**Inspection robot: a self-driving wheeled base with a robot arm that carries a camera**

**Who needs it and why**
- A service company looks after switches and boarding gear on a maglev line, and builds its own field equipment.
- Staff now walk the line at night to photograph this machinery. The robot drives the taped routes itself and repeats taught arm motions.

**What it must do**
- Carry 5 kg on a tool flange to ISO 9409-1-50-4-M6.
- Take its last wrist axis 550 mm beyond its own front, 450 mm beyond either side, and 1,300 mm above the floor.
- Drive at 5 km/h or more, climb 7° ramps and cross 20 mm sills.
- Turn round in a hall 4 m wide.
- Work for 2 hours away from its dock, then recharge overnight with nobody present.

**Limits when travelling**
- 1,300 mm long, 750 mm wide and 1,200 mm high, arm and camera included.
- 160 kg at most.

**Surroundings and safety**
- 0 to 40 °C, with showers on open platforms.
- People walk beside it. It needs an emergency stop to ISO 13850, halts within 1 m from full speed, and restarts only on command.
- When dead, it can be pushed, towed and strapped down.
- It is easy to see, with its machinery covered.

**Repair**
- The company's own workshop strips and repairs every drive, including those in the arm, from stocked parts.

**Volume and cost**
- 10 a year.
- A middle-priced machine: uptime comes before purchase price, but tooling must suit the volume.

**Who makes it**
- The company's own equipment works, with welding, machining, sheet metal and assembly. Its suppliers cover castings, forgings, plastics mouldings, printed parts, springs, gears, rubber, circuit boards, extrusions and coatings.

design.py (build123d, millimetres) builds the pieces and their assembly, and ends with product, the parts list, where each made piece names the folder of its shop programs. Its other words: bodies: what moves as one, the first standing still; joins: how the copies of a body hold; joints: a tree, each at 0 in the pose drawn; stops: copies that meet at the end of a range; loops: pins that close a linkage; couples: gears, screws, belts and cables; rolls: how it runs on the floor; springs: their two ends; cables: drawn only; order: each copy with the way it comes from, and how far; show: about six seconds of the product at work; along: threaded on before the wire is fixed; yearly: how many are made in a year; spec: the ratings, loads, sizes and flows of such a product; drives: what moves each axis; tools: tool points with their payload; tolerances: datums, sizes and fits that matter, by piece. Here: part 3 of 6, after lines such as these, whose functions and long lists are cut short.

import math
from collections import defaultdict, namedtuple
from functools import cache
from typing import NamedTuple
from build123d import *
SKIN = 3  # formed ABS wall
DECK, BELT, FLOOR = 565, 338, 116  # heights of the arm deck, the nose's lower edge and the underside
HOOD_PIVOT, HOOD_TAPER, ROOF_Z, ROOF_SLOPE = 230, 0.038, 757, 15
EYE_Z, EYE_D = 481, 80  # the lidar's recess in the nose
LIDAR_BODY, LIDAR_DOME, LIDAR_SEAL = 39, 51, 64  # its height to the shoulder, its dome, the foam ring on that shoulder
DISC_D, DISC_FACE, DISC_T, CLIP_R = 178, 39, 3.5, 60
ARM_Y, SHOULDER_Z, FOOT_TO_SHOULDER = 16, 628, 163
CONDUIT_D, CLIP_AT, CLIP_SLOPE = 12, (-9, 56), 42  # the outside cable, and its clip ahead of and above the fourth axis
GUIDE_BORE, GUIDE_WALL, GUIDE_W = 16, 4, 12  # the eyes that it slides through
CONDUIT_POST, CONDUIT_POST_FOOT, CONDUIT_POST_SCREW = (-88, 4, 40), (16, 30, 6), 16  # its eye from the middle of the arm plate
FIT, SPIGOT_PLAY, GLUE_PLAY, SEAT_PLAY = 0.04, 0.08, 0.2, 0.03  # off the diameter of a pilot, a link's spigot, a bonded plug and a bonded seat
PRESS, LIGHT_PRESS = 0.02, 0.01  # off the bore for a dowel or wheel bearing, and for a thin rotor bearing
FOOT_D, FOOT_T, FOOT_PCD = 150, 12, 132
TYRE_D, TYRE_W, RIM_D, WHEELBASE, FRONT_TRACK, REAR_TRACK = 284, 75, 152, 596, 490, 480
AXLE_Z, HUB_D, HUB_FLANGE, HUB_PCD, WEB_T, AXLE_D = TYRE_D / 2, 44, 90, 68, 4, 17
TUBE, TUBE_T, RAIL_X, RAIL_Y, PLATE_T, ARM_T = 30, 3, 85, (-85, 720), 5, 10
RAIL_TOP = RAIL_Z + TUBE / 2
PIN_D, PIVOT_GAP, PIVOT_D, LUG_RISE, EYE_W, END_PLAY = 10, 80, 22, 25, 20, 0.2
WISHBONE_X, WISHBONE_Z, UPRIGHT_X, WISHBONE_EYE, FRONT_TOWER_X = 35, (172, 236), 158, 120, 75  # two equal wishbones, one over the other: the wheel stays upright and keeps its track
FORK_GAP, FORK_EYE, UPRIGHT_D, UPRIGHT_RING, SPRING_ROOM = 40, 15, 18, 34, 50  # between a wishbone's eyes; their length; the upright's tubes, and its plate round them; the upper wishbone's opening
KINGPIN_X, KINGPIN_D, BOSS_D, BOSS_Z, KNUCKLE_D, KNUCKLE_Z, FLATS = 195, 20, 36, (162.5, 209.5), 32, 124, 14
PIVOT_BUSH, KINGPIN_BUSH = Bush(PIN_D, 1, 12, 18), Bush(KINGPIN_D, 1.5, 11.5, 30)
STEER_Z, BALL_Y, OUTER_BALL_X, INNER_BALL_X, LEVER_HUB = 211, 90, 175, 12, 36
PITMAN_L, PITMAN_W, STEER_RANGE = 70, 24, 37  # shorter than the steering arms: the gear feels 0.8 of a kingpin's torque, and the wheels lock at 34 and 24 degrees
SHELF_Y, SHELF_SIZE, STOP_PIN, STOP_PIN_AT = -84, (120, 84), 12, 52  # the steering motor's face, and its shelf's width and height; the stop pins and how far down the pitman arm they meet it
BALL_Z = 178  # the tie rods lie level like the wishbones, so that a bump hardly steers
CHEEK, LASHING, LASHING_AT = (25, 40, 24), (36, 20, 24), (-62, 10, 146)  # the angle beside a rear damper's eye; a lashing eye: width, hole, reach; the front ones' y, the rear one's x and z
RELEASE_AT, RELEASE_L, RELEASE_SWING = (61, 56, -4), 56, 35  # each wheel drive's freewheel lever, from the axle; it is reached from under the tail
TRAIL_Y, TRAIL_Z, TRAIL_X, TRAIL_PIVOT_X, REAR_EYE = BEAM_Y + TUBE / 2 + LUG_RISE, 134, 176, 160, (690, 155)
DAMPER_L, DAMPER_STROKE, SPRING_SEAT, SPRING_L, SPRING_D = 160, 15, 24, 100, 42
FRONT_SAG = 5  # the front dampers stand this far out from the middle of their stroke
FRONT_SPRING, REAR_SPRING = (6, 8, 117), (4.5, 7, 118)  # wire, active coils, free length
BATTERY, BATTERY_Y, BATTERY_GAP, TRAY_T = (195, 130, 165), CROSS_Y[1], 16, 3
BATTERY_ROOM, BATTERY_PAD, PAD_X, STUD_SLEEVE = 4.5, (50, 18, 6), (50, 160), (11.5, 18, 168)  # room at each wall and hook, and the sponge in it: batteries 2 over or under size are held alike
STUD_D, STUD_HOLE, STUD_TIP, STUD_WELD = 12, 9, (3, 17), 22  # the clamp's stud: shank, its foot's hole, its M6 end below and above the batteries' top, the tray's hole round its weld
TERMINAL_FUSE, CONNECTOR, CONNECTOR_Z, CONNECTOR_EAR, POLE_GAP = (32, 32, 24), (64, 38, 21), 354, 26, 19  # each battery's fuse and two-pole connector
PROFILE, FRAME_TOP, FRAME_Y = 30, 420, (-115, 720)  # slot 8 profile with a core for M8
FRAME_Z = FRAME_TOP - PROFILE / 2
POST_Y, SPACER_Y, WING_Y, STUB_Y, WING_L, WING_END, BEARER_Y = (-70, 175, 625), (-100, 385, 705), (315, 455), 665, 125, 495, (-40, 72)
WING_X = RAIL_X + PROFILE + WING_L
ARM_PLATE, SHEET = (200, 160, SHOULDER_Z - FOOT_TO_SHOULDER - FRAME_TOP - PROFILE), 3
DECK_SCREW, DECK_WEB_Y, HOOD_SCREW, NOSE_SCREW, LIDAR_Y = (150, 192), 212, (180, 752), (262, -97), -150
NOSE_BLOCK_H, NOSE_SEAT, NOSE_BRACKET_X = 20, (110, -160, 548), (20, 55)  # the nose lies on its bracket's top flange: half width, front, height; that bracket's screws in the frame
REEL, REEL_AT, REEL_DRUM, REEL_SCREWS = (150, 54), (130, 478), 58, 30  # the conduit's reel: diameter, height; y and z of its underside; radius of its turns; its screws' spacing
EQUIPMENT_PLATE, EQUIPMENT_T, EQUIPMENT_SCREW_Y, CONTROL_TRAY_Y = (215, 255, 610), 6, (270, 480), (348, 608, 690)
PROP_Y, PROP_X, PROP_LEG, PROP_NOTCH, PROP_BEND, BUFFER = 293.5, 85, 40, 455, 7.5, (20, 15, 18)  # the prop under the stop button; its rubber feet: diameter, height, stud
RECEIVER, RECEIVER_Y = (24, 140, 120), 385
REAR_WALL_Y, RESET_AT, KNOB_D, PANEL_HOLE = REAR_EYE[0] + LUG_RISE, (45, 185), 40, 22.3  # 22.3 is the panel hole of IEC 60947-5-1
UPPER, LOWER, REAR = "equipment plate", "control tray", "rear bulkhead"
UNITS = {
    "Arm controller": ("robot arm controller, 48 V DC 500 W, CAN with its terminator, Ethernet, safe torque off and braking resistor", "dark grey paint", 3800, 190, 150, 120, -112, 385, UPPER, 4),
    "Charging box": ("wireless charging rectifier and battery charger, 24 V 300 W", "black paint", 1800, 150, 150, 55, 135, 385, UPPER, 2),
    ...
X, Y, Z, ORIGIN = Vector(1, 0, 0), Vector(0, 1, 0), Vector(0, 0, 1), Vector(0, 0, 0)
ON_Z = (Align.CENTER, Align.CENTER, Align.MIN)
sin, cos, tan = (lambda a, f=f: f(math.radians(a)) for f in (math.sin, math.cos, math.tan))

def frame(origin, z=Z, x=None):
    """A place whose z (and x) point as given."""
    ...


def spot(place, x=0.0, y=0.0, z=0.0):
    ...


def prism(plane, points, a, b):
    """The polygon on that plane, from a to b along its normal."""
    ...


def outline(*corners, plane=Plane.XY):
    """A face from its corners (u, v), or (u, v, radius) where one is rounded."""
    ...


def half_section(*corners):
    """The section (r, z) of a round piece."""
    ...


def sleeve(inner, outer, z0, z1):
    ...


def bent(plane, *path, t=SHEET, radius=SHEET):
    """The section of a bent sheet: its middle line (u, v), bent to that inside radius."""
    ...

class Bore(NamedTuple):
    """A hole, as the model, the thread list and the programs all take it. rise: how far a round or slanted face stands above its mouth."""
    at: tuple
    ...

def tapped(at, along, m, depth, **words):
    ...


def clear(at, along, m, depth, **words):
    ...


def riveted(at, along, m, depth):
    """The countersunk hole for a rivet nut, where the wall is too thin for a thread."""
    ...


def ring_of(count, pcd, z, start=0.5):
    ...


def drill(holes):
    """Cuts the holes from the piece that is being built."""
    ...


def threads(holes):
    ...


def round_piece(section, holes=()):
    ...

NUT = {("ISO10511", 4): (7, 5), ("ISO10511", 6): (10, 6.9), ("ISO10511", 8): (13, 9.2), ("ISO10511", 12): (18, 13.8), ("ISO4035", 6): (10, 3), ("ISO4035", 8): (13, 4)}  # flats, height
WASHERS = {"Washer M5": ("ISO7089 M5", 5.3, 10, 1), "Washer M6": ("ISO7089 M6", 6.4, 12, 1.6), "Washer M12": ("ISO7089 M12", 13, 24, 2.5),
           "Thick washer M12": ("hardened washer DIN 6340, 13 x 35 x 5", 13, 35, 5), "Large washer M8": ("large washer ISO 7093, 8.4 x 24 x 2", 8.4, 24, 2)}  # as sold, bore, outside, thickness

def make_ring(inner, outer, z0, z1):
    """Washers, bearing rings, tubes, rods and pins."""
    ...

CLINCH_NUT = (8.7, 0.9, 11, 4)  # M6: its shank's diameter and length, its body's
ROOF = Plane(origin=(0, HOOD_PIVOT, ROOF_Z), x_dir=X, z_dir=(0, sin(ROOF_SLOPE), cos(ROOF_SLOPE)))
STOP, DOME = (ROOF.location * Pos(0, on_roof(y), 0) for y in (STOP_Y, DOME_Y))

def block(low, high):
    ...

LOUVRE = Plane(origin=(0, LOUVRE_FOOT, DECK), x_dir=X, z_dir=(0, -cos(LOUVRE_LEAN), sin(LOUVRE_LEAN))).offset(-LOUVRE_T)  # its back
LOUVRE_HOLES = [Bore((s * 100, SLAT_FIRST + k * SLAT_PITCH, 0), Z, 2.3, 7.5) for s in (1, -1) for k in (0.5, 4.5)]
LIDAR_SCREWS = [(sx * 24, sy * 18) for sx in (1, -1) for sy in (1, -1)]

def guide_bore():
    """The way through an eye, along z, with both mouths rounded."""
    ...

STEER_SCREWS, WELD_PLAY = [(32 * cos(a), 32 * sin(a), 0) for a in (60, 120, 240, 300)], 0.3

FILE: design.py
@cache
def make_lashing_eye():
    """For a tow rope or a strap's hook; the welded edge lies toward -y. To lift the robot, forks go under the rails."""
    width, hole, reach = LASHING
    with BuildPart() as p:
        with BuildSketch():
            Circle(width / 2)
            Rectangle(width, reach, align=(Align.CENTER, Align.MAX))
            Circle(hole / 2, mode=Mode.SUBTRACT)
        extrude(amount=ARM_T / 2, both=True)
    return p.part


SHELF_HOLES = [clear((x, y, -PLATE_T), Z, 6, PLATE_T) for x, y, _ in STEER_SCREWS]


@cache
def make_steering_shelf():
    """A channel whose legs are welded to the front bulkhead; the motor's face is z = 0."""
    x, back = (SHELF_SIZE[0] - PLATE_T) / 2, SHELF_Y + PIVOT_GAP / 2 + PLATE_T
    with BuildPart() as p:
        extrude(bent(Plane.XZ, (-x, back), (-x, -PLATE_T / 2), (x, -PLATE_T / 2), (x, back), t=PLATE_T, radius=PLATE_T), amount=SHELF_SIZE[1] / 2, both=True)
        Hole(BOSS_D / 2)
        drill(SHELF_HOLES)
    return p.part


SEAT_X, SEAT_Y = BATTERY[0] + BATTERY_GAP / 2 + BATTERY_ROOM, BATTERY[1] / 2 + BATTERY_ROOM  # inside the clamp's hooks and the tray's walls


@cache
def make_battery_tray():
    half = SEAT_Y + TRAY_T / 2
    with BuildPart() as p:
        extrude(bent(Plane.YZ, (-half, 32), (-half, TRAY_T / 2), (half, TRAY_T / 2), (half, 32)), amount=BATTERY[0] + BATTERY_GAP / 2, both=True)
        with BuildSketch():
            with GridLocations(2 * RAIL_X + TUBE + 90, 0, 2, 1):
                RectangleRounded(70, 90, 10)
        extrude(amount=TRAY_T, mode=Mode.SUBTRACT)
        drill([Bore(ORIGIN, Z, STUD_WELD, TRAY_T, through=True)])
    return p.part


STUD_CLAMP, STUD_FOOT_R = TRAY_T + BATTERY[2], (STUD_HOLE - WELD_PLAY) / 2
STUD_SHOULDER, STUD_TOP = STUD_CLAMP - STUD_TIP[0], STUD_CLAMP + STUD_TIP[1]
STUD_SECTION = [(0, -TUBE_T), (STUD_FOOT_R - 0.5, -TUBE_T), (STUD_FOOT_R, 0.5 - TUBE_T), (STUD_FOOT_R, 0), (STUD_D / 2, 0), (STUD_D / 2, STUD_SHOULDER - 1.5), (STUD_D / 2 - 1.5, STUD_SHOULDER),
                (3, STUD_SHOULDER), (3, STUD_TOP - 0.6), (2.4, STUD_TOP), (0, STUD_TOP)]


def make_battery_stud():
    """Welded all round on the middle cross tube, z = 0. Through the clamp's hooks it holds both batteries sideways."""
    return round_piece(half_section(*STUD_SECTION))


@cache
def make_battery_clamp():
    with BuildPart() as p:
        end = SEAT_X + TRAY_T / 2
        extrude(bent(Plane.XZ, (-end, -25), (-end, TRAY_T / 2), (end, TRAY_T / 2), (end, -25)), amount=25, both=True)
        drill([clear(ORIGIN, Z, 6, TRAY_T)])
    return p.part


@cache
def make_battery_pad():
    """Drawn as sold, with its sticky side on z = 0; the battery sinks into it."""
    with BuildPart() as p:
        Box(*BATTERY_PAD, align=ON_Z)
    return p.part


BATTERY_POSTS, POST_H = (-70, 70), 8  # minus and plus
POST_HOLES = [tapped((x, 45, BATTERY[2] + POST_H), -Z, 6, POST_H) for x in BATTERY_POSTS]


@cache
def make_battery():
    with BuildPart() as p:
        Box(*BATTERY, align=ON_Z)
        fillet(p.edges(), 4)
        with Locations(*(h.at for h in POST_HOLES)):
            Cylinder(8, POST_H, align=(Align.CENTER, Align.CENTER, Align.MAX))
        drill(POST_HOLES)
    return p.part


@cache
def make_terminal_fuse():
    """It covers the plus post, and its own bolt holds it there; the lead leaves at the front."""
    with BuildPart() as p:
        Box(*TERMINAL_FUSE, align=ON_Z)
        fillet(p.edges().filter_by(Axis.Z), 8)
        revolve(sleeve(6, 16.4, 1, POST_H), mode=Mode.SUBTRACT)
        Cylinder(8.2, 1, align=ON_Z, mode=Mode.SUBTRACT)
    return p.part


SOCKET_HOLES = [clear((0, s * CONNECTOR_EAR, SHEET), -Z, 6, SHEET) for s in (1, -1)]
SOCKET_BACK, SOCKET_MOUTH, PLUG_NOSE = -22, CONNECTOR[0] - 22, 20


def plug_nose():
    _, width, height = CONNECTOR
    return block((SOCKET_MOUTH - PLUG_NOSE, 3 - width / 2, 3), (SOCKET_MOUTH, width / 2 - 3, height - 3))


@cache
def make_battery_socket():
    """It lies on z = 0, and its mouth looks along x."""
    _, width, height = CONNECTOR
    with BuildPart() as p:
        add(block((SOCKET_BACK, -width / 2, 0), (SOCKET_MOUTH, width / 2, height)))
        with BuildSketch():
            SlotCenterToCenter(2 * CONNECTOR_EAR, 16, rotation=90)
        extrude(amount=SHEET)
        add(plug_nose(), mode=Mode.SUBTRACT)
        drill(SOCKET_HOLES)
    return p.part


@cache
def make_battery_plug():
    length, width, height = CONNECTOR
    with BuildPart() as p:
        add(block((SOCKET_MOUTH, -width / 2, 0), (SOCKET_MOUTH + length - PLUG_NOSE, width / 2, height)))
        add(plug_nose())
    return p.part


def make_terminal_boot():
    """Stretched over a battery's post and its lug; the lead leaves at the top."""
    return round_piece(half_section((7.7, 0), (10.5, 0), (10.5, 12), (6, 20), (4.1, 20), (4.1, 17), (7.7, 11)))


def unit_feet(name):
    width, length = UNITS[name][3:5]
    return [(x, s * (length / 2 + 6)) for s in (1, -1) for x in ((0,) if width < 80 else (width / 2 - 12, 12 - width / 2))]


def unit_sockets(name):
    """The keyed sockets on its top, row by row from the front."""
    width, _, height, *_, count = UNITS[name][3:]
    columns = min(count, int(width // 22), 5)
    rows = math.ceil(count / columns)
    return [Vector(22 * (k % columns - (columns - 1) / 2), 22 * (k // columns - (rows - 1) / 2), height + 5) for k in range(count)]


@cache
def make_unit(name):
    """A cased unit with a mounting flange at each end."""
    width, length, height = UNITS[name][3:6]
    with BuildPart() as p:
        Box(width, length, height, align=ON_Z)
        fillet(p.edges().filter_by(Axis.Y).group_by(Axis.Z)[-1], 3)
        Box(width, length + 24, 3, align=ON_Z)
        with Locations(*unit_sockets(name)):
            Cylinder(7, 5, align=(Align.CENTER, Align.CENTER, Align.MAX))
        drill([clear((x, y, 3), -Z, 4, 3) for x, y in unit_feet(name)])
    return p.part


@cache
def make_main_breaker():
    """Its handle stands out of its base."""
    with BuildPart() as p:
        add(make_unit("Main breaker"))
        revolve(sleeve(0, KNOB_D, -PLATE_T - 12, 0))
        with BuildSketch(Plane.XY.offset(-PLATE_T - 12)):
            SlotOverall(KNOB_D - 2, 10)
        extrude(amount=-18)
        drill([Bore((10, -5, -PLATE_T - 22), Y, 6.5, 10, through=True)])  # for a padlock
    return p.part


unit_level = lambda where: FRAME_TOP + EQUIPMENT_T if where == UPPER else RAIL_TOP + PLATE_T


def unit_place(name):
    x, y, where = UNITS[name][6:9]
    return frame((x, REAR_WALL_Y, y), -Y, Z) if where == REAR else Pos(x, y, unit_level(where))


def unit_holes(where):
    t = EQUIPMENT_T if where == UPPER else PLATE_T
    return [tapped((u[6] + x, u[7] + y, t), -Z, 4, t, through=True) for name, u in UNITS.items() if u[8] == where for x, y in unit_feet(name)]


def unit_windows(where):
    """Each unit covers a window, which saves weight and lets its base shed heat."""
    with BuildSketch() as s:
        for _, _, _, width, length, _, x, y, *_ in (u for u in UNITS.values() if u[8] == where):
            with Locations((x, y)):
                RectangleRounded(width - 16, length - 12, 8)
    return s.sketch


@cache
def make_control_tray():
    """It closes the frame from below, and is narrower where it passes the posts."""
    (front, step_y, rear), inner = CONTROL_TRAY_Y, RAIL_X - TUBE / 2 - 1
    half = [(RAIL_X, front, 5), (RAIL_X, step_y, 5), (inner, step_y, 3), (inner, rear, 3)]
    with BuildPart() as p:
        with BuildSketch():
            add(outline(*half, *((-x, *rest) for x, *rest in reversed(half))))
            add(unit_windows(LOWER), mode=Mode.SUBTRACT)
        extrude(amount=PLATE_T)
        drill(unit_holes(LOWER))
    return p.part


PIVOT_L, UPRIGHT_L = (gap - 2 * (PIVOT_BUSH.wall + END_PLAY) for gap in (PIVOT_GAP, FORK_GAP))
BOSS_L = BOSS_Z[1] - BOSS_Z[0] - END_PLAY


def bushed_section(outer, bush, length):
    """The chamfers clear the root of the bushes' flanges."""
    r, c = bush.d / 2 + bush.wall, bush.wall
    return [(r + c, 0), (outer / 2, 0), (outer / 2, length), (r + c, length), (r, length - c), (r, c)]


PIVOT_SECTION, BOSS_SECTION = bushed_section(PIVOT_D, PIVOT_BUSH, PIVOT_L), bushed_section(BOSS_D, KINGPIN_BUSH, BOSS_L)
UPRIGHT_SECTION = bushed_section(UPRIGHT_D, PIVOT_BUSH, UPRIGHT_L)
EYE_SECTION = [(PIN_D / 2 + 0.7, 0), (PIVOT_D / 2, 0), (PIVOT_D / 2, FORK_EYE), (PIN_D / 2 + 0.7, FORK_EYE), (PIN_D / 2, FORK_EYE - 0.7), (PIN_D / 2, 0.7)]


@cache
def make_pivot_tube(): return round_piece(half_section(*PIVOT_SECTION))
@cache
def make_kingpin_boss(): return round_piece(half_section(*BOSS_SECTION))
@cache
def make_upright_tube(): return round_piece(half_section(*UPRIGHT_SECTION))
@cache
def make_wishbone_eye(): return round_piece(half_section(*EYE_SECTION))
def make_damper_spacer(): return make_ring(PIN_D + 2, PIN_D + 6, 0, (PIVOT_GAP - EYE_W) / 2)


@cache
def wishbone(upper):
    """The inner pivot is the origin. The damper stands on the lower one, and passes between the upper one's prongs."""
    root, end, half = PIVOT_D / 2, UPRIGHT_X - WISHBONE_X - PIVOT_D / 2, FORK_GAP / 2 + FORK_EYE
    gap, crotch, radius = (SPRING_ROOM, root + 26, 15) if upper else (FORK_GAP, end - 10, 4)
    with BuildPart() as p:
        with BuildSketch():
            add(outline((root, -half), (end, -half), (end, -gap / 2), (crotch, -gap / 2, radius), (crotch, gap / 2, radius), (end, gap / 2), (end, half), (root, half)))
            if not upper:
                with Locations((root + 34, 0)):
                    RectangleRounded(44, 44, 10, mode=Mode.SUBTRACT)
        extrude(amount=ARM_T / 2, both=True)
    return p.part


def make_wishbone(): return wishbone(False)
def make_upper_wishbone(): return wishbone(True)


@cache
def make_upright():
    """Drawn in the robot's x and z. The kingpin's boss is welded to its edge, and above that it keeps clear of the steering arm."""
    (low, high), edge, neck = WISHBONE_Z, KINGPIN_X - BOSS_D / 2, 12
    with BuildPart() as p:
        with BuildSketch():
            Polygon((UPRIGHT_X - neck, low), (UPRIGHT_X, BOSS_Z[0] + 2), (edge, BOSS_Z[0] + 2), (edge, BOSS_Z[1] - 3), (UPRIGHT_X + neck, BOSS_Z[1]), (UPRIGHT_X + neck, high), (UPRIGHT_X - neck, high), align=None)
            with Locations((UPRIGHT_X, low), (UPRIGHT_X, high)):
                Circle(UPRIGHT_RING / 2)
                Circle((UPRIGHT_D + WELD_PLAY) / 2, mode=Mode.SUBTRACT)
        extrude(amount=ARM_T / 2, both=True)
    return p.part


LEVER_WASHER, LEVER_THREAD = WASHERS["Thick washer M12"][3], 21  # the washer bridges a lever's hole; the thread beyond the lever
KINGPIN_TOP, KINGPIN_R, KNUCKLE_TOP = STEER_Z + ARM_T + LEVER_THREAD, KINGPIN_D / 2 - 0.015, BOSS_Z[0] - KINGPIN_BUSH.wall
JOURNAL_SECTION = [(KINGPIN_R, KNUCKLE_TOP), (KINGPIN_R, STEER_Z + ARM_T - 3), (6, STEER_Z + ARM_T - 3), (6, KINGPIN_TOP - 1), (5, KINGPIN_TOP), (0, KINGPIN_TOP)]
KINGPIN_SECTION = [(0, KNUCKLE_Z), (KNUCKLE_D / 2 - 1, KNUCKLE_Z), (KNUCKLE_D / 2, KNUCKLE_Z + 1), (KNUCKLE_D / 2, KNUCKLE_TOP), *JOURNAL_SECTION]
STUB_SEAT = KNUCKLE_D / 2 - 5  # from the kingpin's axis: the stub axle's shoulder outside, its bolt's flange inside
KINGPIN_HOLES = [Bore((KNUCKLE_D / 2, 0, AXLE_Z), -X, 16, KNUCKLE_D, counter=(23, KNUCKLE_D / 2 - STUB_SEAT), ream=True, through=True),
                 Bore((-KNUCKLE_D / 2, 0, AXLE_Z), X, 0, 0, counter=(23, KNUCKLE_D / 2 - STUB_SEAT))]


def cut_flats(z0, z1):
    with Locations(*((s * (FLATS / 2 + 5), 0, z0) for s in (1, -1))):
        Box(10, KINGPIN_D, z1 - z0, align=ON_Z, mode=Mode.SUBTRACT)


@cache
def make_kingpin():
    with BuildPart() as p:
        revolve(half_section(*KINGPIN_SECTION))
        cut_flats(STEER_Z, STEER_Z + ARM_T)
        drill(KINGPIN_HOLES)
    return p.part


# Round the wheels, z runs out along the axle from the middle of the tyre
HUB_Z, WHEEL_BEARING, WHEEL_OUT = (-23, 17), ("6003", 17, 35, 10), FRONT_TRACK / 2 - KINGPIN_X
STUB_ROOT, STUB_END = 0.5 - WHEEL_OUT - STUB_SEAT, HUB_Z[1] + 18
STUB_HOLES = [tapped((0, 0, STUB_ROOT), Z, 10, 22)]
STUB_SECTION = [(0, STUB_ROOT), (7.2, STUB_ROOT), (8.015, STUB_ROOT + 1.5), (8.015, STUB_SEAT - WHEEL_OUT), (11, STUB_SEAT - WHEEL_OUT), (11, HUB_Z[0]), (AXLE_D / 2 - 0.005, HUB_Z[0]),
                (AXLE_D / 2 - 0.005, HUB_Z[1] - 2), (AXLE_D / 2 - 0.5, HUB_Z[1] - 1.5), (6, HUB_Z[1] - 1.5), (6, STUB_END - 1), (5, STUB_END), (0, STUB_END)]
HUB_HOLES = [tapped(p, -Z, 8, 8, through=True) for p in ring_of(4, HUB_PCD, 0)]
HUB_OUTSIDE = [(HUB_D / 2, -8), (HUB_FLANGE / 2, -8), (HUB_FLANGE / 2, 0), (HUB_D / 2, 0), (HUB_D / 2, HUB_Z[1] - 1), (HUB_D / 2 - 1, HUB_Z[1])]
RACE = (WHEEL_BEARING[2] - PRESS) / 2
FRONT_HUB_SECTION = [(RACE + 0.5, HUB_Z[0]), (HUB_D / 2, HUB_Z[0]), *HUB_OUTSIDE, (RACE + 0.5, HUB_Z[1]), (RACE, HUB_Z[1] - 0.5), (RACE, HUB_Z[1] - 10), (RACE - 2, HUB_Z[1] - 10),
                     (RACE - 2, HUB_Z[0] + 10), (RACE, HUB_Z[0] + 10), (RACE, HUB_Z[0] + 0.5)]
REAR_HUB_SECTION = [(AXLE_D / 2 + 0.5, HUB_Z[0]), (HUB_D / 2, HUB_Z[0]), *HUB_OUTSIDE, (AXLE_D / 2, HUB_Z[1]), (AXLE_D / 2, HUB_Z[0] + 0.5)]
SPACER_SECTION = [(9, HUB_Z[0] + 10), (11, HUB_Z[0] + 10), (11, HUB_Z[1] - 10), (9, HUB_Z[1] - 10)]
KEY, KEY_SUNK, KEYWAY_TO = (5, 5, 28), 3, AXLE_D / 2 + 2.3  # DIN 6885


@cache
def make_stub_axle(): return round_piece(half_section(*STUB_SECTION), STUB_HOLES)
@cache
def make_front_hub(): return round_piece(half_section(*FRONT_HUB_SECTION), HUB_HOLES)
def make_bearing_spacer(): return round_piece(half_section(*SPACER_SECTION))


@cache
def make_rear_hub():
    with BuildPart() as p:
        revolve(half_section(*REAR_HUB_SECTION))
        Box(KEYWAY_TO, KEY[0], 100, align=(Align.MIN, Align.CENTER, Align.CENTER), mode=Mode.SUBTRACT)
        drill(HUB_HOLES)
    return p.part


@cache
def make_key():
    with BuildPart() as p:
        with Locations((AXLE_D / 2 - KEY_SUNK, 0, sum(HUB_Z) / 2)):
            Box(*KEY, align=(Align.MIN, Align.CENTER, Align.CENTER))
    return p.part


@cache
def make_tyre():
    r, w, bead = TYRE_D / 2, TYRE_W / 2, RIM_D / 2 + 2
    half = [(bead, 28), (DISC_D / 2 + 1, 28), (DISC_D / 2 + 2, 32), (r - 34, w + 1, 25), (r - 7, w - 5, 22), (r, 8)]
    with BuildPart() as p:
        revolve(half_section(*half, *((x, -z, *rest) for x, z, *rest in reversed(half))))
        revolve(half_section((bead + 6, 22), (r - 34, w - 6, 18), (r - 9, 18, 12), (r - 9, -18, 12), (r - 34, 6 - w, 18), (bead + 6, -22)), mode=Mode.SUBTRACT)
        for z, floor in ((5.5, 3), (16, 5.5), (-5.5, 3), (-16, 5.5)):
            revolve(sleeve(TYRE_D - 2 * floor, TYRE_D + 2, z - 1.3, z + 1.3), mode=Mode.SUBTRACT)  # tread grooves
    return p.part


RIM_HOLES = [clear(p, -Z, 8, WEB_T) for p in ring_of(4, HUB_PCD, WEB_T)]


@cache
def make_rim():
    r, lip, hub = RIM_D / 2, DISC_D / 2 - 1, HUB_D / 2 + 0.1
    with BuildPart() as p:
        revolve(half_section((hub, 0), (r, 0), (r, -30), (lip, -30), (lip, -28), (r + 2, -28), (r + 2, 28), (lip, 28), (lip, 30), (r, 30), (r, WEB_T), (hub, WEB_T)))
        with PolarLocations(CLIP_R + 0.2, 3):
            Box(8, 12.6, 20, align=(Align.MAX, Align.CENTER, Align.CENTER), mode=Mode.SUBTRACT)
        with PolarLocations(r - 8, 8, 22.5):
            Hole(3)
        drill(RIM_HOLES)
    return p.part


def double_d():
    """A close fit on the flats, with its corners relieved for the cutter."""
    r, half, relief = (KINGPIN_D + FIT) / 2, (FLATS + FIT) / 2, 2.2
    with BuildSketch() as s:
        Circle(r)
        Rectangle(2 * half, 2 * KINGPIN_D, mode=Mode.INTERSECT)
        with GridLocations(2 * half - 3.6, 2 * math.sqrt(r * r - half * half) - 1.6, 2, 2):
            Circle(relief)
    return s.sketch

STEER_BALL = (OUTER_BALL_X - KINGPIN_X, BALL_Y)
STEER_ARM_HOLES = [Bore((*STEER_BALL, ARM_T), -Z, 8.2, ARM_T, through=True)]
PITMAN_HOLES = [Bore((s * INNER_BALL_X, PITMAN_L, ARM_T), -Z, 8.2, ARM_T, through=True) for s in (1, -1)]


@cache
def make_steering_arm():
    with BuildPart() as p:
        with BuildSketch():
            Circle(LEVER_HUB / 2)
            SlotCenterPoint((STEER_BALL[0] / 2, STEER_BALL[1] / 2), STEER_BALL, 22)
            add(double_d(), mode=Mode.SUBTRACT)
        extrude(amount=ARM_T)
        drill(STEER_ARM_HOLES)
    return p.part


@cache
def make_pitman_arm():
    with BuildPart() as p:
        with BuildSketch():
            Circle(LEVER_HUB / 2)
            Rectangle(PITMAN_W, PITMAN_L, align=(Align.CENTER, Align.MIN))
            with Locations((0, PITMAN_L)):
                SlotCenterToCenter(2 * INNER_BALL_X, 22)
            add(double_d(), mode=Mode.SUBTRACT)
        extrude(amount=ARM_T)
        drill(PITMAN_HOLES)
    return p.part


STEER_MOTOR_HOLES = [tapped(p, Z, 6, 10) for p in STEER_SCREWS]
STEER_OUTPUT, STEER_BARREL = (25, 44), (32, 30, 27)  # the gear's hollow output: diameter, length; its motor: above the output, ahead of the face, radius


@cache
def make_steering_motor():
    """Its face on the shelf is z = 0."""
    (d, length), (above, ahead, r) = STEER_OUTPUT, STEER_BARREL
    with BuildPart() as p:
        revolve(half_section((d / 2 + 0.05, 0), (42, 0), (42, length, 6), (20, length), (20, length + 12, 3), (0, length + 12), (0, length + 0.1), (d / 2 + 0.05, length + 0.1)))
        with Locations(frame((0, above, ahead), X)):
            add(round_piece(half_section((0, -38), (14, -38), (14, 36), (r, 36), (r, 118, 6), (10, 118), (10, 123), (0, 123))))
        drill(STEER_MOTOR_HOLES)
    return p.part


@cache
def make_steering_shaft():
    with BuildPart() as p:
        revolve(sleeve(AXLE_D, STEER_OUTPUT[0], 0, STEER_OUTPUT[1]))
        Box(KEYWAY_TO, KEY[0], 100, align=(Align.MIN, Align.CENTER, Align.CENTER), mode=Mode.SUBTRACT)
    return p.part


ROD_END_L, BALL_W, CONE_H, TIE_ROD_L = 36, 12, 4, 120  # ISO 12240-4, series K
ROD_END_HOLE = [tapped((ROD_END_L, 0, 0), -X, 8, 16)]
BALL_POST_L = STEER_Z - BALL_Z - BALL_W / 2
BALL_POST_SECTION = [(4.1, 0), (5.5, 0), (5.5, 3), (8, 8), (8, BALL_POST_L), (4.1, BALL_POST_L)]


# The pitman shaft lies along the robot's y. It ends like a kingpin, and has the same z
PITMAN_Y = BALL_Y - BALL_W / 2 - CONE_H - ARM_T
STOP_PIN_L = PITMAN_Y + ARM_T - PIVOT_GAP / 2
PITMAN_KEY = STEER_Z - PITMAN_Y + SHELF_Y - STEER_OUTPUT[1] / 2
PITMAN_NOSE, PITMAN_R, COLLAR_R = PITMAN_KEY - 21, AXLE_D / 2 - 0.01, KINGPIN_BUSH.flange / 2
PITMAN_SHAFT_SECTION = [(0, PITMAN_NOSE), (PITMAN_R - 1, PITMAN_NOSE), (PITMAN_R, PITMAN_NOSE + 1), (PITMAN_R, KNUCKLE_TOP - 12), (COLLAR_R, KNUCKLE_TOP - 6), (COLLAR_R, KNUCKLE_TOP), *JOURNAL_SECTION]


def make_stop_pin(): return make_ring(0, STOP_PIN, 0, STOP_PIN_L)


@cache
def make_pitman_shaft():
    with BuildPart() as p:
        revolve(half_section(*PITMAN_SHAFT_SECTION))
        cut_flats(STEER_Z, STEER_Z + ARM_T)
        with BuildSketch(Plane((AXLE_D / 2 - KEY_SUNK, 0, PITMAN_KEY), Z, X)):
            SlotCenterToCenter(KEY[2], KEY[0])
        extrude(amount=KEY[1], mode=Mode.SUBTRACT)
    return p.part


@cache
def make_ball_post(): return round_piece(half_section(*BALL_POST_SECTION))
def make_cone_spacer(): return round_piece(half_section((4.1, 0), (5.5, 0), (7, -CONE_H), (4.1, -CONE_H)))


@cache
def make_rod_end():
    with BuildPart() as p:
        Cylinder(11, 9)
        with Locations(frame(ORIGIN, X)):
            add(round_piece(half_section((0, 9), (4, 9), (6.25, 15), (6.25, ROD_END_L), (0, ROD_END_L))))
        Sphere(7.98, mode=Mode.SUBTRACT)
        drill(ROD_END_HOLE)
    return p.part


@cache
def make_rod_end_ball():
    with BuildPart() as p:
        Sphere(7.94)
        Cylinder(8, BALL_W, mode=Mode.INTERSECT)
        Hole(4.05)
    return p.part


def damper_eye(z):
    with Locations(frame((0, 0, z), Y)):
        Cylinder(11, EYE_W - 0.5)
        Cylinder(PIN_D / 2 + 0.02, EYE_W, mode=Mode.SUBTRACT)


PISTON, DAMPER_ROD = 100, 10  # the piston's height over the lower eye; the rod's diameter


@cache
def make_damper_body():
    """The lower eye is the origin; the eyes' pins run along y."""
    seat, low, high, gland = SPRING_SEAT + SPRING_L, PISTON - 3 - DAMPER_STROKE, PISTON + 3 + DAMPER_STROKE, DAMPER_ROD / 2 + 0.03
    with BuildPart() as p:
        revolve(half_section((gland, 62), (12, 62), (12, seat), (SPRING_D / 2 + 1, seat), (SPRING_D / 2 + 1, seat + 4), (12, seat + 4), (12, DAMPER_L - 18), (6, DAMPER_L - 16), (6, DAMPER_L - 8),
                             (0, DAMPER_L - 8), (0, high), (10.03, high), (10.03, low), (gland, low)))
        damper_eye(DAMPER_L)
    return p.part


@cache
def make_damper_rod():
    """The eye is tightened against the shoulder behind its M8 end, with high-strength threadlocker."""
    r, shoulder = DAMPER_ROD / 2, SPRING_SEAT + 5
    with BuildPart() as p:
        revolve(half_section((0, SPRING_SEAT - 5), (4, SPRING_SEAT - 5), (4, shoulder), (r, shoulder), (r, PISTON - 3), (10, PISTON - 3), (10, PISTON + 3), (0, PISTON + 3)))
    return p.part


DAMPER_END_HOLE = [tapped((0, 0, SPRING_SEAT + 5), -Z, 8, 11)]


@cache
def make_damper_end():
    """Screwed on the rod after the spring."""
    with BuildPart() as p:
        revolve(half_section((0, 8), (6.5, 8), (6.5, SPRING_SEAT - 4), (SPRING_D / 2 + 1, SPRING_SEAT - 4), (SPRING_D / 2 + 1, SPRING_SEAT), (14, SPRING_SEAT), (14, SPRING_SEAT + 5), (0, SPRING_SEAT + 5)))
        damper_eye(0)
        drill(DAMPER_END_HOLE)
    return p.part


def make_front_spring(): return make_ring(SPRING_D - 2 * FRONT_SPRING[0], SPRING_D, 0, SPRING_L + FRONT_SAG)
def make_rear_spring(): return make_ring(SPRING_D - 2 * REAR_SPRING[0], SPRING_D, 0, SPRING_L)


GEARBOX_SCREWS = [(WHEELBASE + u, AXLE_Z + v) for u in (28, -28) for v in (22, -22)]
TRAIL_HOLES = [clear((u, v, 0), Z, 8, ARM_T) for u, v in GEARBOX_SCREWS]
TRAIL_PIN = Bore((*REAR_EYE, 0), Z, PIN_D, ARM_T, ream=True, through=True)  # reamed in line with the cheek, after welding


@cache
def make_trailing_arm():
    """Drawn in the robot's y and z. Its top edge runs level under the damper's spring seat."""
    tail_top = REAR_EYE[1] + 14
    with BuildPart() as p:
        with BuildSketch():
            add(outline((TRAIL_Y - 20, TRAIL_Z - 8, 3), (460, TRAIL_Z - 8, 60), (555, AXLE_Z - 37, 20), (640, AXLE_Z - 37, 20), (REAR_EYE[0] + 16, REAR_EYE[1] - 12, 12), (REAR_EYE[0] + 16, tail_top, 12),
                        (REAR_EYE[0] - SPRING_D / 2, tail_top, 20), (640, AXLE_Z + 37, 30), (555, AXLE_Z + 37, 60), (TRAIL_Y - 20, TRAIL_Z + 18, 10)))
            for at, d in (((TRAIL_Y, TRAIL_Z), PIVOT_D + WELD_PLAY), ((WHEELBASE, AXLE_Z), 36.3)):
                with Locations(at):
                    Circle(d / 2, mode=Mode.SUBTRACT)
        extrude(amount=ARM_T)
        drill([*TRAIL_HOLES, TRAIL_PIN])
    return p.part


CHEEK_HOLE = Bore((-CHEEK[0], 0, 0), X, PIN_D, PLATE_T, ream=True, through=True)


def cheek_outline():
    """An angle that reaches round the damper's eye from the trailing arm's face, x = 0."""
    x, y, end = -CHEEK[0], CHEEK[2] / 2 - CHEEK[1], CHEEK[2] / 2
    return [(0, y), (0, y + PLATE_T), (x + PLATE_T, y + PLATE_T), (x + PLATE_T, end), (x, end), (x, y)]


@cache
def make_damper_cheek():
    with BuildPart() as p:
        add(prism(Plane.XY, cheek_outline(), -CHEEK[2] / 2, CHEEK[2] / 2))
        drill([CHEEK_HOLE])
    return p.part


GEARBOX_W, MOTOR_RISE, MOTOR_END = 72, 50, -180


def gearbox_holes(side):
    return [tapped((0, y - WHEELBASE, z - AXLE_Z), X * -side, 8, 14) for y, z in GEARBOX_SCREWS]


def release_bar(play, swing=0):
    """The freewheel lever's flat bar on its pin, along y and turned down by swing."""
    with BuildPart() as p:
        with BuildSketch(Plane.YZ):
            Circle(6 + play)
            Rectangle(RELEASE_L, 8, rotation=-swing, align=(Align.MIN, Align.CENTER))
        extrude(amount=2 + play, both=True)
        Cylinder(2.5 + play, 10 + 2 * play, rotation=(0, 90, 0))
    return p.part


@cache
def make_freewheel_lever():
    with BuildPart() as p:
        add(release_bar(0))
        with Locations((0, RELEASE_L - 3, 0)):
            Cylinder(7, 14, rotation=(0, 90, 0))
    return p.part


release_at = lambda side: Vector(-side * RELEASE_AT[0], *RELEASE_AT[1:])


@cache
def wheel_drive(side):
    """The axle at the trailing arm's inner face is the origin: gearbox, motor, brake and encoder."""
    with BuildPart() as p:
        extrude(outline((-46, -34, 14), (46, -34, 14), (46, MOTOR_RISE + 34, 20), (-46, MOTOR_RISE + 34, 8), plane=Plane.YZ), amount=-side * GEARBOX_W)
        with Locations(frame((-side * GEARBOX_W / 2, 0, MOTOR_RISE), Y)):
            add(round_piece(half_section((0, -46), (33, -46), (33, -148), (29, -148), (29, MOTOR_END, 5), (0, MOTOR_END))))
        with Locations(frame(ORIGIN, X * side)):
            add(make_ring(0, 36, 0, 16))
            add(make_ring(0, 22.1, -50, 16), mode=Mode.SUBTRACT)
        with Locations(release_at(side)):
            Box(14, 20, 26)
            add([release_bar(0.05, swing) for swing in (0, RELEASE_SWING)], mode=Mode.SUBTRACT)
        drill(gearbox_holes(side))
    return p.part


def make_left_wheel_drive(): return wheel_drive(1)
def make_right_wheel_drive(): return wheel_drive(-1)


@cache
def make_drive_shaft():
    start, r = TRAIL_X - REAR_TRACK / 2 - 49.9, AXLE_D / 2 - 0.01
    with BuildPart() as p:
        revolve(half_section((0, start), (11, start), (11, HUB_Z[0]), (r, HUB_Z[0]), (r, HUB_Z[1] - 1.5), (6, HUB_Z[1] - 1.5), (6, STUB_END), (0, STUB_END)))
        add(make_key(), mode=Mode.SUBTRACT)
    return p.part


# ======================================================================== Upper frame and equipment
CORE = 6.8


def profile_outline():
    """The corners of the 30 x 30 profile, slot 8."""
    h = PROFILE / 2
    slot = [(h, -4), (h - 2.2, -4), (h - 2.2, -8.2), (h - 4.8, -8.2), (h - 9, -4), (h - 9, 4), (h - 4.8, 8.2), (h - 2.2, 8.2), (h - 2.2, 4), (h, 4), (h, h - 1), (h - 1, h)]
    return [(round(x * cos(a) - y * sin(a), 3), round(x * sin(a) + y * cos(a), 3)) for a in (0, 90, 180, 270) for x, y in slot]


def profile(length, holes):
    """Along y from its middle line's start."""
    with BuildPart() as p:
        with BuildSketch(Plane.XZ):
            Polygon(*profile_outline(), align=None)
            Circle(CORE / 2, mode=Mode.SUBTRACT)
        extrude(amount=-length)
        drill(holes)
    return p.part


def core_threads(length):
    return [tapped((0, 0, 0), Y, 8, 20), tapped((0, length, 0), -Y, 8, 20)]


def across(y, along, m=8):
    return clear(Vector(0, y, 0) - along * (PROFILE / 2), along, m, PROFILE)


POST_L, WING_RAIL_L, SPACER_L = FRAME_TOP - PROFILE - RAIL_TOP, WING_END - WING_Y[0] + PROFILE / 2, 2 * RAIL_X - PROFILE
PROFILES = {  # length, holes
    "Frame rail": (FRAME_Y[1] - FRAME_Y[0], [across(y - FRAME_Y[0], -Z) for y in POST_Y] + [across(y - FRAME_Y[0], X) for y in (*SPACER_Y, *WING_Y, STUB_Y)]),
    "Frame post": (POST_L, core_threads(POST_L)),
    "Frame spacer": (SPACER_L, core_threads(SPACER_L)),
    "Wing arm": (WING_L, core_threads(WING_L)),
    "Wing rail": (WING_RAIL_L, [across(y - WING_Y[0] + PROFILE / 2, X) for y in WING_Y] + [Bore((0, WING_RAIL_L, 0), -Y, 8 - PRESS, 20, ream=True)]),
    "Arm bearer": (ARM_PLATE[0], [across(ARM_PLATE[0] / 2 + s * RAIL_X, -Z, 6) for s in (1, -1)])}


@cache
def make_frame_rail(): return profile(*PROFILES["Frame rail"])
@cache
def make_frame_post(): return profile(*PROFILES["Frame post"])
@cache
def make_frame_spacer(): return profile(*PROFILES["Frame spacer"])
@cache
def make_wing_arm(): return profile(*PROFILES["Wing arm"])
@cache
def make_wing_rail(): return profile(*PROFILES["Wing rail"])
@cache
def make_arm_bearer(): return profile(*PROFILES["Arm bearer"])


ARM_PLATE_SCREWS = [clear((s * RAIL_X, y - ARM_Y, ARM_PLATE[2]), -Z, 6, ARM_PLATE[2], counter=(11, 8)) for s in (1, -1) for y in BEARER_Y]
ARM_PLATE_HOLES = (ARM_PLATE_SCREWS + [tapped(p, -Z, 8, ARM_PLATE[2], through=True) for p in ring_of(4, FOOT_PCD, ARM_PLATE[2])]
                   + [tapped((CONDUIT_POST[0], CONDUIT_POST[1] + CONDUIT_POST_SCREW, ARM_PLATE[2]), -Z, 4, ARM_PLATE[2], through=True)]
                   + [Bore(p, -Z, 8 - PRESS, 10, ream=True) for p in ring_of(2, FOOT_PCD, ARM_PLATE[2], 0)])
ARM_PLATE_BORE = 60


@cache
def make_arm_plate():
    with BuildPart() as p:
        Box(*ARM_PLATE, align=ON_Z)
        Hole(ARM_PLATE_BORE / 2)
        drill(ARM_PLATE_HOLES)
    return p.part


CONDUIT_POST_HOLES = [clear((0, CONDUIT_POST_SCREW, CONDUIT_POST_FOOT[2]), -Z, 4, CONDUIT_POST_FOOT[2])]


@cache
def make_conduit_post():
    """The outside cable slides through its eye, from the reel behind it."""
    eye, depth = Plane.XZ.shift_origin((0, 0, CONDUIT_POST[2])), GUIDE_W / 2
    with BuildPart() as p:
        with Locations((0, -depth, 0)):
            Box(*CONDUIT_POST_FOOT, align=(Align.CENTER, Align.MIN, Align.MIN))
        fillet(p.edges().filter_by(Axis.Z).group_by(Axis.Y)[-1], 5)
        with BuildSketch(eye):
            Circle(GUIDE_BORE / 2 + GUIDE_WALL)
            Rectangle(CONDUIT_POST_FOOT[0], CONDUIT_POST[2], align=(Align.CENTER, Align.MAX))
        extrude(amount=depth, both=True)
        add(eye.location * guide_bore(), mode=Mode.SUBTRACT)
        drill(CONDUIT_POST_HOLES)
    return p.part


REEL_PLACE = Pos(CONDUIT_POST[0] - REEL_DRUM, *REEL_AT)
REEL_FOOT = -RAIL_X - PROFILE / 2 - REEL_PLACE.position.X
REEL_HOLES = [clear((REEL_FOOT - PLATE_T, s * REEL_SCREWS / 2, FRAME_Z - REEL_AT[1]), X, 6, PLATE_T) for s in (1, -1)]
REEL_MOUTH, REEL_OUTLET = Vector(REEL_DRUM, -62, REEL[1] / 2), Vector(36, 76, 40)


@cache
def make_cable_reel():
    """A closed case on a foot, with a mouth for the conduit that it pays out and a gland for the end that stands still."""
    with BuildPart() as p:
        Cylinder(REEL[0] / 2, REEL[1], align=ON_Z)
        fillet(p.edges().filter_by(GeomType.CIRCLE), 4)
        add(block((REEL_FOOT - PLATE_T, -REEL_SCREWS / 2 - 10, REEL_HOLES[0].at[2] - 12), (REEL_FOOT, REEL_SCREWS / 2 + 10, 0)))
        for at, inward in ((REEL_MOUTH, Y), (REEL_OUTLET, -Y)):
            with Locations(frame(at, inward)):
                Cylinder(CONDUIT_D / 2 + 4, 40, align=ON_Z)
        drill(REEL_HOLES)
    return p.part


# These sheet pieces are drawn where they stand in the robot, but the flat ones at z = 0
EQUIPMENT_SCREWS = [clear((s * RAIL_X, y, EQUIPMENT_T), -Z, 6, EQUIPMENT_T) for s in (1, -1) for y in EQUIPMENT_SCREW_Y]
CABLE_HOLES, CABLE_HOLE = ((20, 330), (20, 470)), (60, 30, 12)


@cache
def make_equipment_plate():
    half, y0, y1 = EQUIPMENT_PLATE
    with BuildPart() as p:
        with BuildSketch():
            with Locations((0, (y0 + y1) / 2)):
                RectangleRounded(2 * half, y1 - y0, 10)
            with Locations(*CABLE_HOLES):
                RectangleRounded(*CABLE_HOLE, mode=Mode.SUBTRACT)
            add(unit_windows(UPPER), mode=Mode.SUBTRACT)
        extrude(amount=EQUIPMENT_T)
        drill(EQUIPMENT_SCREWS + unit_holes(UPPER))
    return p.part


@cache
def make_edge_strip():
    """Lines a cable hole of the equipment plate."""
    grown = lambda by: (CABLE_HOLE[0] + 2 * by, CABLE_HOLE[1] + 2 * by, CABLE_HOLE[2] + by)
    with BuildPart() as p:
        for z, height, by in ((-1.2, 1.2, 2.5), (0, EQUIPMENT_T, 0), (EQUIPMENT_T, 1.2, 2.5)):
            with BuildSketch(Plane.XY.offset(z)):
                RectangleRounded(*grown(by))
                RectangleRounded(*grown(-1.2), mode=Mode.SUBTRACT)
            extrude(amount=height)
    return p.part


BUFFER_NUT = NUT["ISO4035", 6][1] + 1  # the thin nut, and what is left to set
PROP_TOP = STOP * Pos(0, 12, -SKIN - BUFFER[1] - BUFFER_NUT)
PROP_SCREWS = [clear((s * RAIL_X, EQUIPMENT_SCREW_Y[0], unit_level(UPPER) + PLATE_T), -Z, 6, PLATE_T) for s in (1, -1)]
PROP_HOLES = [clear(spot(PROP_TOP, s * PROP_X), -ROOF.z_dir, 6, PLATE_T) for s in (1, -1)]


@cache
def make_roof_prop():
    """Takes a blow on the stop button from the roof down to the frame."""
    low, end = unit_level(UPPER) + PLATE_T / 2, spot(PROP_TOP, 0, 14, -PLATE_T / 2)
    knee = end.Z + (end.Y - PROP_Y) * tan(ROOF_SLOPE)
    with BuildPart() as p:
        extrude(bent(Plane.YZ, (EQUIPMENT_PLATE[1], low), (PROP_Y, low), (PROP_Y, knee), (end.Y, end.Z), t=PLATE_T, radius=PROP_BEND), amount=PROP_X + PROP_LEG / 2, both=True)
        with BuildSketch(Plane.XZ.offset(-PROP_Y)):
            with Locations((0, PROP_NOTCH)):
                RectangleRounded(2 * PROP_X - PROP_LEG, 400, 15, align=(Align.CENTER, Align.MIN))
        extrude(amount=80, both=True, mode=Mode.SUBTRACT)
        drill(PROP_SCREWS + PROP_HOLES)
    return p.part


@cache
def make_rubber_foot():
    d, height, stud = BUFFER
    return round_piece(half_section((0, -stud), (3, -stud), (3, 0), (d / 2, 0), (d / 2, height, 2), (0, height)))


ON_FRAME = FRAME_TOP + SHEET
LIDAR_BRACKET_SCREWS = [clear((s * 25, SPACER_Y[0], ON_FRAME), -Z, 6, SHEET) for s in (1, -1)]
LIDAR_BRACKET_HOLES = [clear((x, LIDAR_Y + SHEET, EYE_Z + z), -Y, 3, SHEET) for x, z in LIDAR_SCREWS]


@cache
def make_lidar_bracket():
    y, z = LIDAR_Y + SHEET / 2, FRAME_TOP + SHEET / 2
    with BuildPart() as p:
        extrude(bent(Plane.YZ, (SPACER_Y[0] + 15, z), (y, z), (y, EYE_Z + 32)), amount=40, both=True)
        drill(LIDAR_BRACKET_SCREWS + LIDAR_BRACKET_HOLES)
    return p.part


NOSE_BRACKET_SCREWS = [clear((s * x, FRAME_Y[0] - PLATE_T, FRAME_Z), Y, 6, PLATE_T) for s, row in ((1, NOSE_BRACKET_X[::-1]), (-1, NOSE_BRACKET_X)) for x in row]
NOSE_BRACKET_HOLES = [Bore((s * NOSE_SCREW[0], NOSE_SCREW[1], BELT + NOSE_BLOCK_H + PLATE_T), -Z, CLINCH_NUT[0], PLATE_T, through=True) for s in (1, -1)]


@cache
def make_nose_bracket():
    """Across the frame's front: the nose lies on its top flange, and nose and tub hang from its two feet."""
    (top, front, seat), (x, screw_y), y, foot, under = NOSE_SEAT, NOSE_SCREW, FRAME_Y[0] - PLATE_T / 2, BELT + NOSE_BLOCK_H, FRAME_TOP - PROFILE
    half = [(top, under, 20), (x - 14, foot + 18, 4), (x - 14, foot - 1), (x + 14, foot - 1), (x + 14, foot + 38, 10), (top + 30, FRAME_TOP + 14, 30), (top, seat - 30, 20), (top, seat + 1)]
    with BuildPart() as p:
        extrude(bent(Plane.YZ, (front, seat - PLATE_T / 2), (y, seat - PLATE_T / 2), (y, foot + PLATE_T / 2), (screw_y + 14, foot + PLATE_T / 2), t=PLATE_T, radius=PROP_BEND), amount=x + 20, both=True)
        with BuildSketch(Plane.XZ):
            add(outline(*half, *((-u, *rest) for u, *rest in reversed(half))))
            with Locations((0, FRAME_TOP - 1)):
                RectangleRounded(136, 90, 10, align=(Align.CENTER, Align.MIN), mode=Mode.SUBTRACT)  # for the lidar's bracket and cable
        extrude(amount=200, mode=Mode.INTERSECT)
        drill(NOSE_BRACKET_SCREWS + NOSE_BRACKET_HOLES)
    return p.part


LIDAR_HOLES = [tapped((x, y, 0), Z, 3, 6) for x, y in LIDAR_SCREWS]


@cache
def make_lidar():
    with BuildPart() as p:
        Box(65, 65, LIDAR_BODY, align=ON_Z)
        fillet(p.edges().filter_by(Axis.Z), 8)
        revolve(half_section((0, LIDAR_BODY), (LIDAR_DOME / 2, LIDAR_BODY), (LIDAR_DOME / 2, 65, 24), (0, 65)))
        drill(LIDAR_HOLES)
    return p.part


DECK_BRACKET_SCREWS = [clear((s * RAIL_X, DECK_WEB_Y + 22, ON_FRAME), -Z, 6, SHEET) for s in (1, -1)]
DECK_BRACKET_HOLES = [riveted((s * DECK_SCREW[0], DECK_SCREW[1], DECK - SKIN), -Z, 6, SHEET) for s in (1, -1)]


@cache
def make_deck_bracket():
    low, high = FRAME_TOP + SHEET / 2, DECK - SKIN - SHEET / 2
    with BuildPart() as p:
        extrude(bent(Plane.YZ, (DECK_WEB_Y + 36, low), (DECK_WEB_Y, low), (DECK_WEB_Y, high), (DECK_SCREW[1] - 18, high)), amount=DECK_SCREW[0] + 18, both=True)
        with BuildSketch(Plane.XZ.offset(-DECK_WEB_Y)):
            with Locations((0, (low + high) / 2)):
                RectangleRounded(250, 90, 15)
        extrude(amount=SHEET, both=True, mode=Mode.SUBTRACT)
        drill(DECK_BRACKET_SCREWS + DECK_BRACKET_HOLES)
    return p.part


FAN, FAN_T, GUARD_WIRE, FAN_PITCH, FAN_AT = 80, 25, 1.6, 71.5, ((46, 82), (-46, 82))
FAN_SCREWS = [(s * FAN_PITCH / 2, s * FAN_PITCH / 2) for s in (1, -1)]
on_louvre = lambda x, y: LOUVRE.from_local_coords((x, y, -SHEET))
LOUVRE_BRACKET_SCREWS = [clear((s * DECK_SCREW[0], DECK_SCREW[1], DECK + SHEET), -Z, 6, SHEET) for s in (1, -1)]
LOUVRE_SCREWS = [clear(on_louvre(*h.at[:2]), LOUVRE.z_dir, 3, SHEET) for h in LOUVRE_HOLES]
FAN_HOLES = [Bore(on_louvre(x + u, y + v), LOUVRE.z_dir, 4, SHEET, through=True) for x, y in FAN_AT for u, v in FAN_SCREWS]  # for press-in studs


@cache
def make_louvre_bracket():
    leg, low = LOUVRE.offset(-SHEET / 2), DECK + SHEET / 2
    knee, top = leg.origin + leg.y_dir * ((low - leg.origin.Z) / leg.y_dir.Z), leg.origin + leg.y_dir * 140
    with BuildPart() as p:
        extrude(bent(Plane.YZ, (DECK_SCREW[1] + 14, low), (knee.Y, low), (top.Y, top.Z)), amount=112, both=True)
        with Locations((0, DECK_SCREW[1] + 14, DECK)):
            Box(2 * DECK_SCREW[0] + 24, 26, SHEET, align=(Align.CENTER, Align.MAX, Align.MIN))
        with BuildSketch(leg):
            with Locations(*FAN_AT):
                Circle(FAN / 2 - 2)
        extrude(amount=SHEET, both=True, mode=Mode.SUBTRACT)
        drill(LOUVRE_BRACKET_SCREWS + LOUVRE_SCREWS + FAN_HOLES)
    return p.part


@cache
def make_fan():
    with BuildPart() as p:
        with BuildSketch():
            RectangleRounded(FAN, FAN, 4)
            Circle(FAN / 2 - 2, mode=Mode.SUBTRACT)
            Circle(16)
            with PolarLocations(26, 7):
                Rectangle(27, 2, rotation=20)
            with GridLocations(FAN_PITCH, FAN_PITCH, 2, 2):
                Circle(2.25, mode=Mode.SUBTRACT)
        extrude(amount=FAN_T)
    return p.part


@cache
def make_finger_guard():
    """Its round wires are drawn square"""
    with BuildPart() as p:
        with BuildSketch():
            for r in range(38, 3, -7):
                Circle(r + GUARD_WIRE / 2)
                Circle(r - GUARD_WIRE / 2, mode=Mode.SUBTRACT)
            for turn in (45, -45):
                Rectangle(FAN_PITCH * math.sqrt(2), GUARD_WIRE, rotation=turn)
            with GridLocations(FAN_PITCH, FAN_PITCH, 2, 2):
                Circle(2.25 + GUARD_WIRE)
                Circle(2.25, mode=Mode.SUBTRACT)
        extrude(amount=-GUARD_WIRE)
    return p.part


UNDER_FRAME = FRAME_TOP - PROFILE - PLATE_T
HOOD_BRACKET_SPOTS = ((HOOD_SCREW[0] - 16, STUB_Y), (HOOD_SCREW[0] + 16, STUB_Y), (RAIL_X, SPACER_Y[2]))


@cache
def make_hood_bracket():
    """A gusset under the frame's rail and its rear stub; turned over, it serves the right side."""
    (x, y), inner, front = HOOD_SCREW, RAIL_X - PROFILE / 2, STUB_Y - PROFILE / 2
    with BuildPart() as p:
        with BuildSketch():
            add(outline((inner, front, 4), (x + 30, front, 4), (x + 16, y + 10, 8), (x - 16, y + 10, 8), (inner, FRAME_Y[1], 4)))
        extrude(amount=PLATE_T / 2, both=True)
        drill([clear((u, v, PLATE_T / 2), -Z, 6, PLATE_T) for u, v in HOOD_BRACKET_SPOTS] + [Bore((x, y, PLATE_T / 2), -Z, 7, PLATE_T, through=True)])
    return p.part


RECEIVER_X, RECEIVER_Z = WING_X + PROFILE / 2 + 9, FRAME_Z
RECEIVER_BRACKET_SCREWS = [clear((WING_X, RECEIVER_Y + s * 40, ON_FRAME), -Z, 6, SHEET) for s in (1, -1)]
RECEIVER_SCREWS = [clear((RECEIVER_X - SHEET, RECEIVER_Y + u, RECEIVER_Z + v), X, 4, SHEET) for u in (45, -45) for v in (-5, -45)]
RECEIVER_HOLES = [tapped((0, u, v), X, 4, 8) for u in (45, -45) for v in (-5, -45)]


@cache
def make_receiver_bracket():
    x, z = RECEIVER_X - SHEET / 2, FRAME_TOP + SHEET / 2
    with BuildPart() as p:
        extrude(bent(Plane.XZ.offset(-RECEIVER_Y), (WING_X - 14, z), (x, z), (x, RECEIVER_Z - 56)), amount=58, both=True)
        drill(RECEIVER_BRACKET_SCREWS + RECEIVER_SCREWS)
    return p.part


@cache
def make_charging_receiver():
    with BuildPart() as p:
        Box(*RECEIVER, align=(Align.MIN, Align.CENTER, Align.CENTER))
        fillet(p.edges().filter_by(Axis.X), 10)
        drill(RECEIVER_HOLES)
    return p.part


LINE_SENSOR_HOLES = [clear((s * 45, 25, 0), -Y, 4, 25) for s in (1, -1)]


@cache
def make_line_sensor():
    with BuildPart() as p:
        Box(124, 25, 26, align=(Align.CENTER, Align.MIN, Align.CENTER))
        drill(LINE_SENSOR_HOLES)
    return p.part


@cache
def make_stop_button():
    """The panel's face is z = 0."""
    return round_piece(half_section((0, -20), (11, -20), (11, 0), (14.5, 0), (14.5, 8), (10, 8), (10, 14), (20, 14), (20, 27, 9), (0, 29)))


@cache
def make_reset_button():
    return round_piece(half_section((0, -20), (11, -20), (11, 0), (14.5, 0), (14.5, 11, 2), (11, 11), (11, 10), (0, 10)))


@cache
def button_contacts(panel):
    """A button's clamping collar with its contact blocks, behind a panel of that thickness."""
    return round_piece(half_section((11, -panel), (15, -panel), (15, -panel - 8), (19, -panel - 10), (19, -48), (0, -48), (0, -21), (11, -21)))


# ======================================================================== The pieces, their places and the order of assembly
PIECES, PLACES, BODIES = {}, defaultdict(list), defaultdict(list, chassis=[])
JOINS, JOINTS, LOOPS, STOPS, COUPLES, SPRINGS, DRIVES, CABLES = ([] for _ in range(8))
YELLOW, BLUE, GREY, BLACK = "#e3c620 paint", "#18245e paint", "#8c8d90 paint", "black paint"
ALUMINIUM, SHEET_ALUMINIUM, STEEL, S355, C45 = "aluminium 6061-T6", "aluminium 5052-H32", "mild steel S235", "structural steel S355", "steel C45"


def made(name, material, finish, holes=(), more=()):
    PIECES[name] = {"folder": name.lower().replace(" ", "_"), "material": material, "finish": finish}
    if listed := threads(holes) + list(more):
        PIECES[name]["threads"] = listed


def bought(name, sold_as, material=None, finish=None, grams=None, holes=(), more=()):
    words = {"bought": sold_as, "material": material, "finish": finish, "grams": grams, "threads": threads(holes) + list(more)}
    PIECES[name] = {k: v for k, v in words.items() if v}
    return name
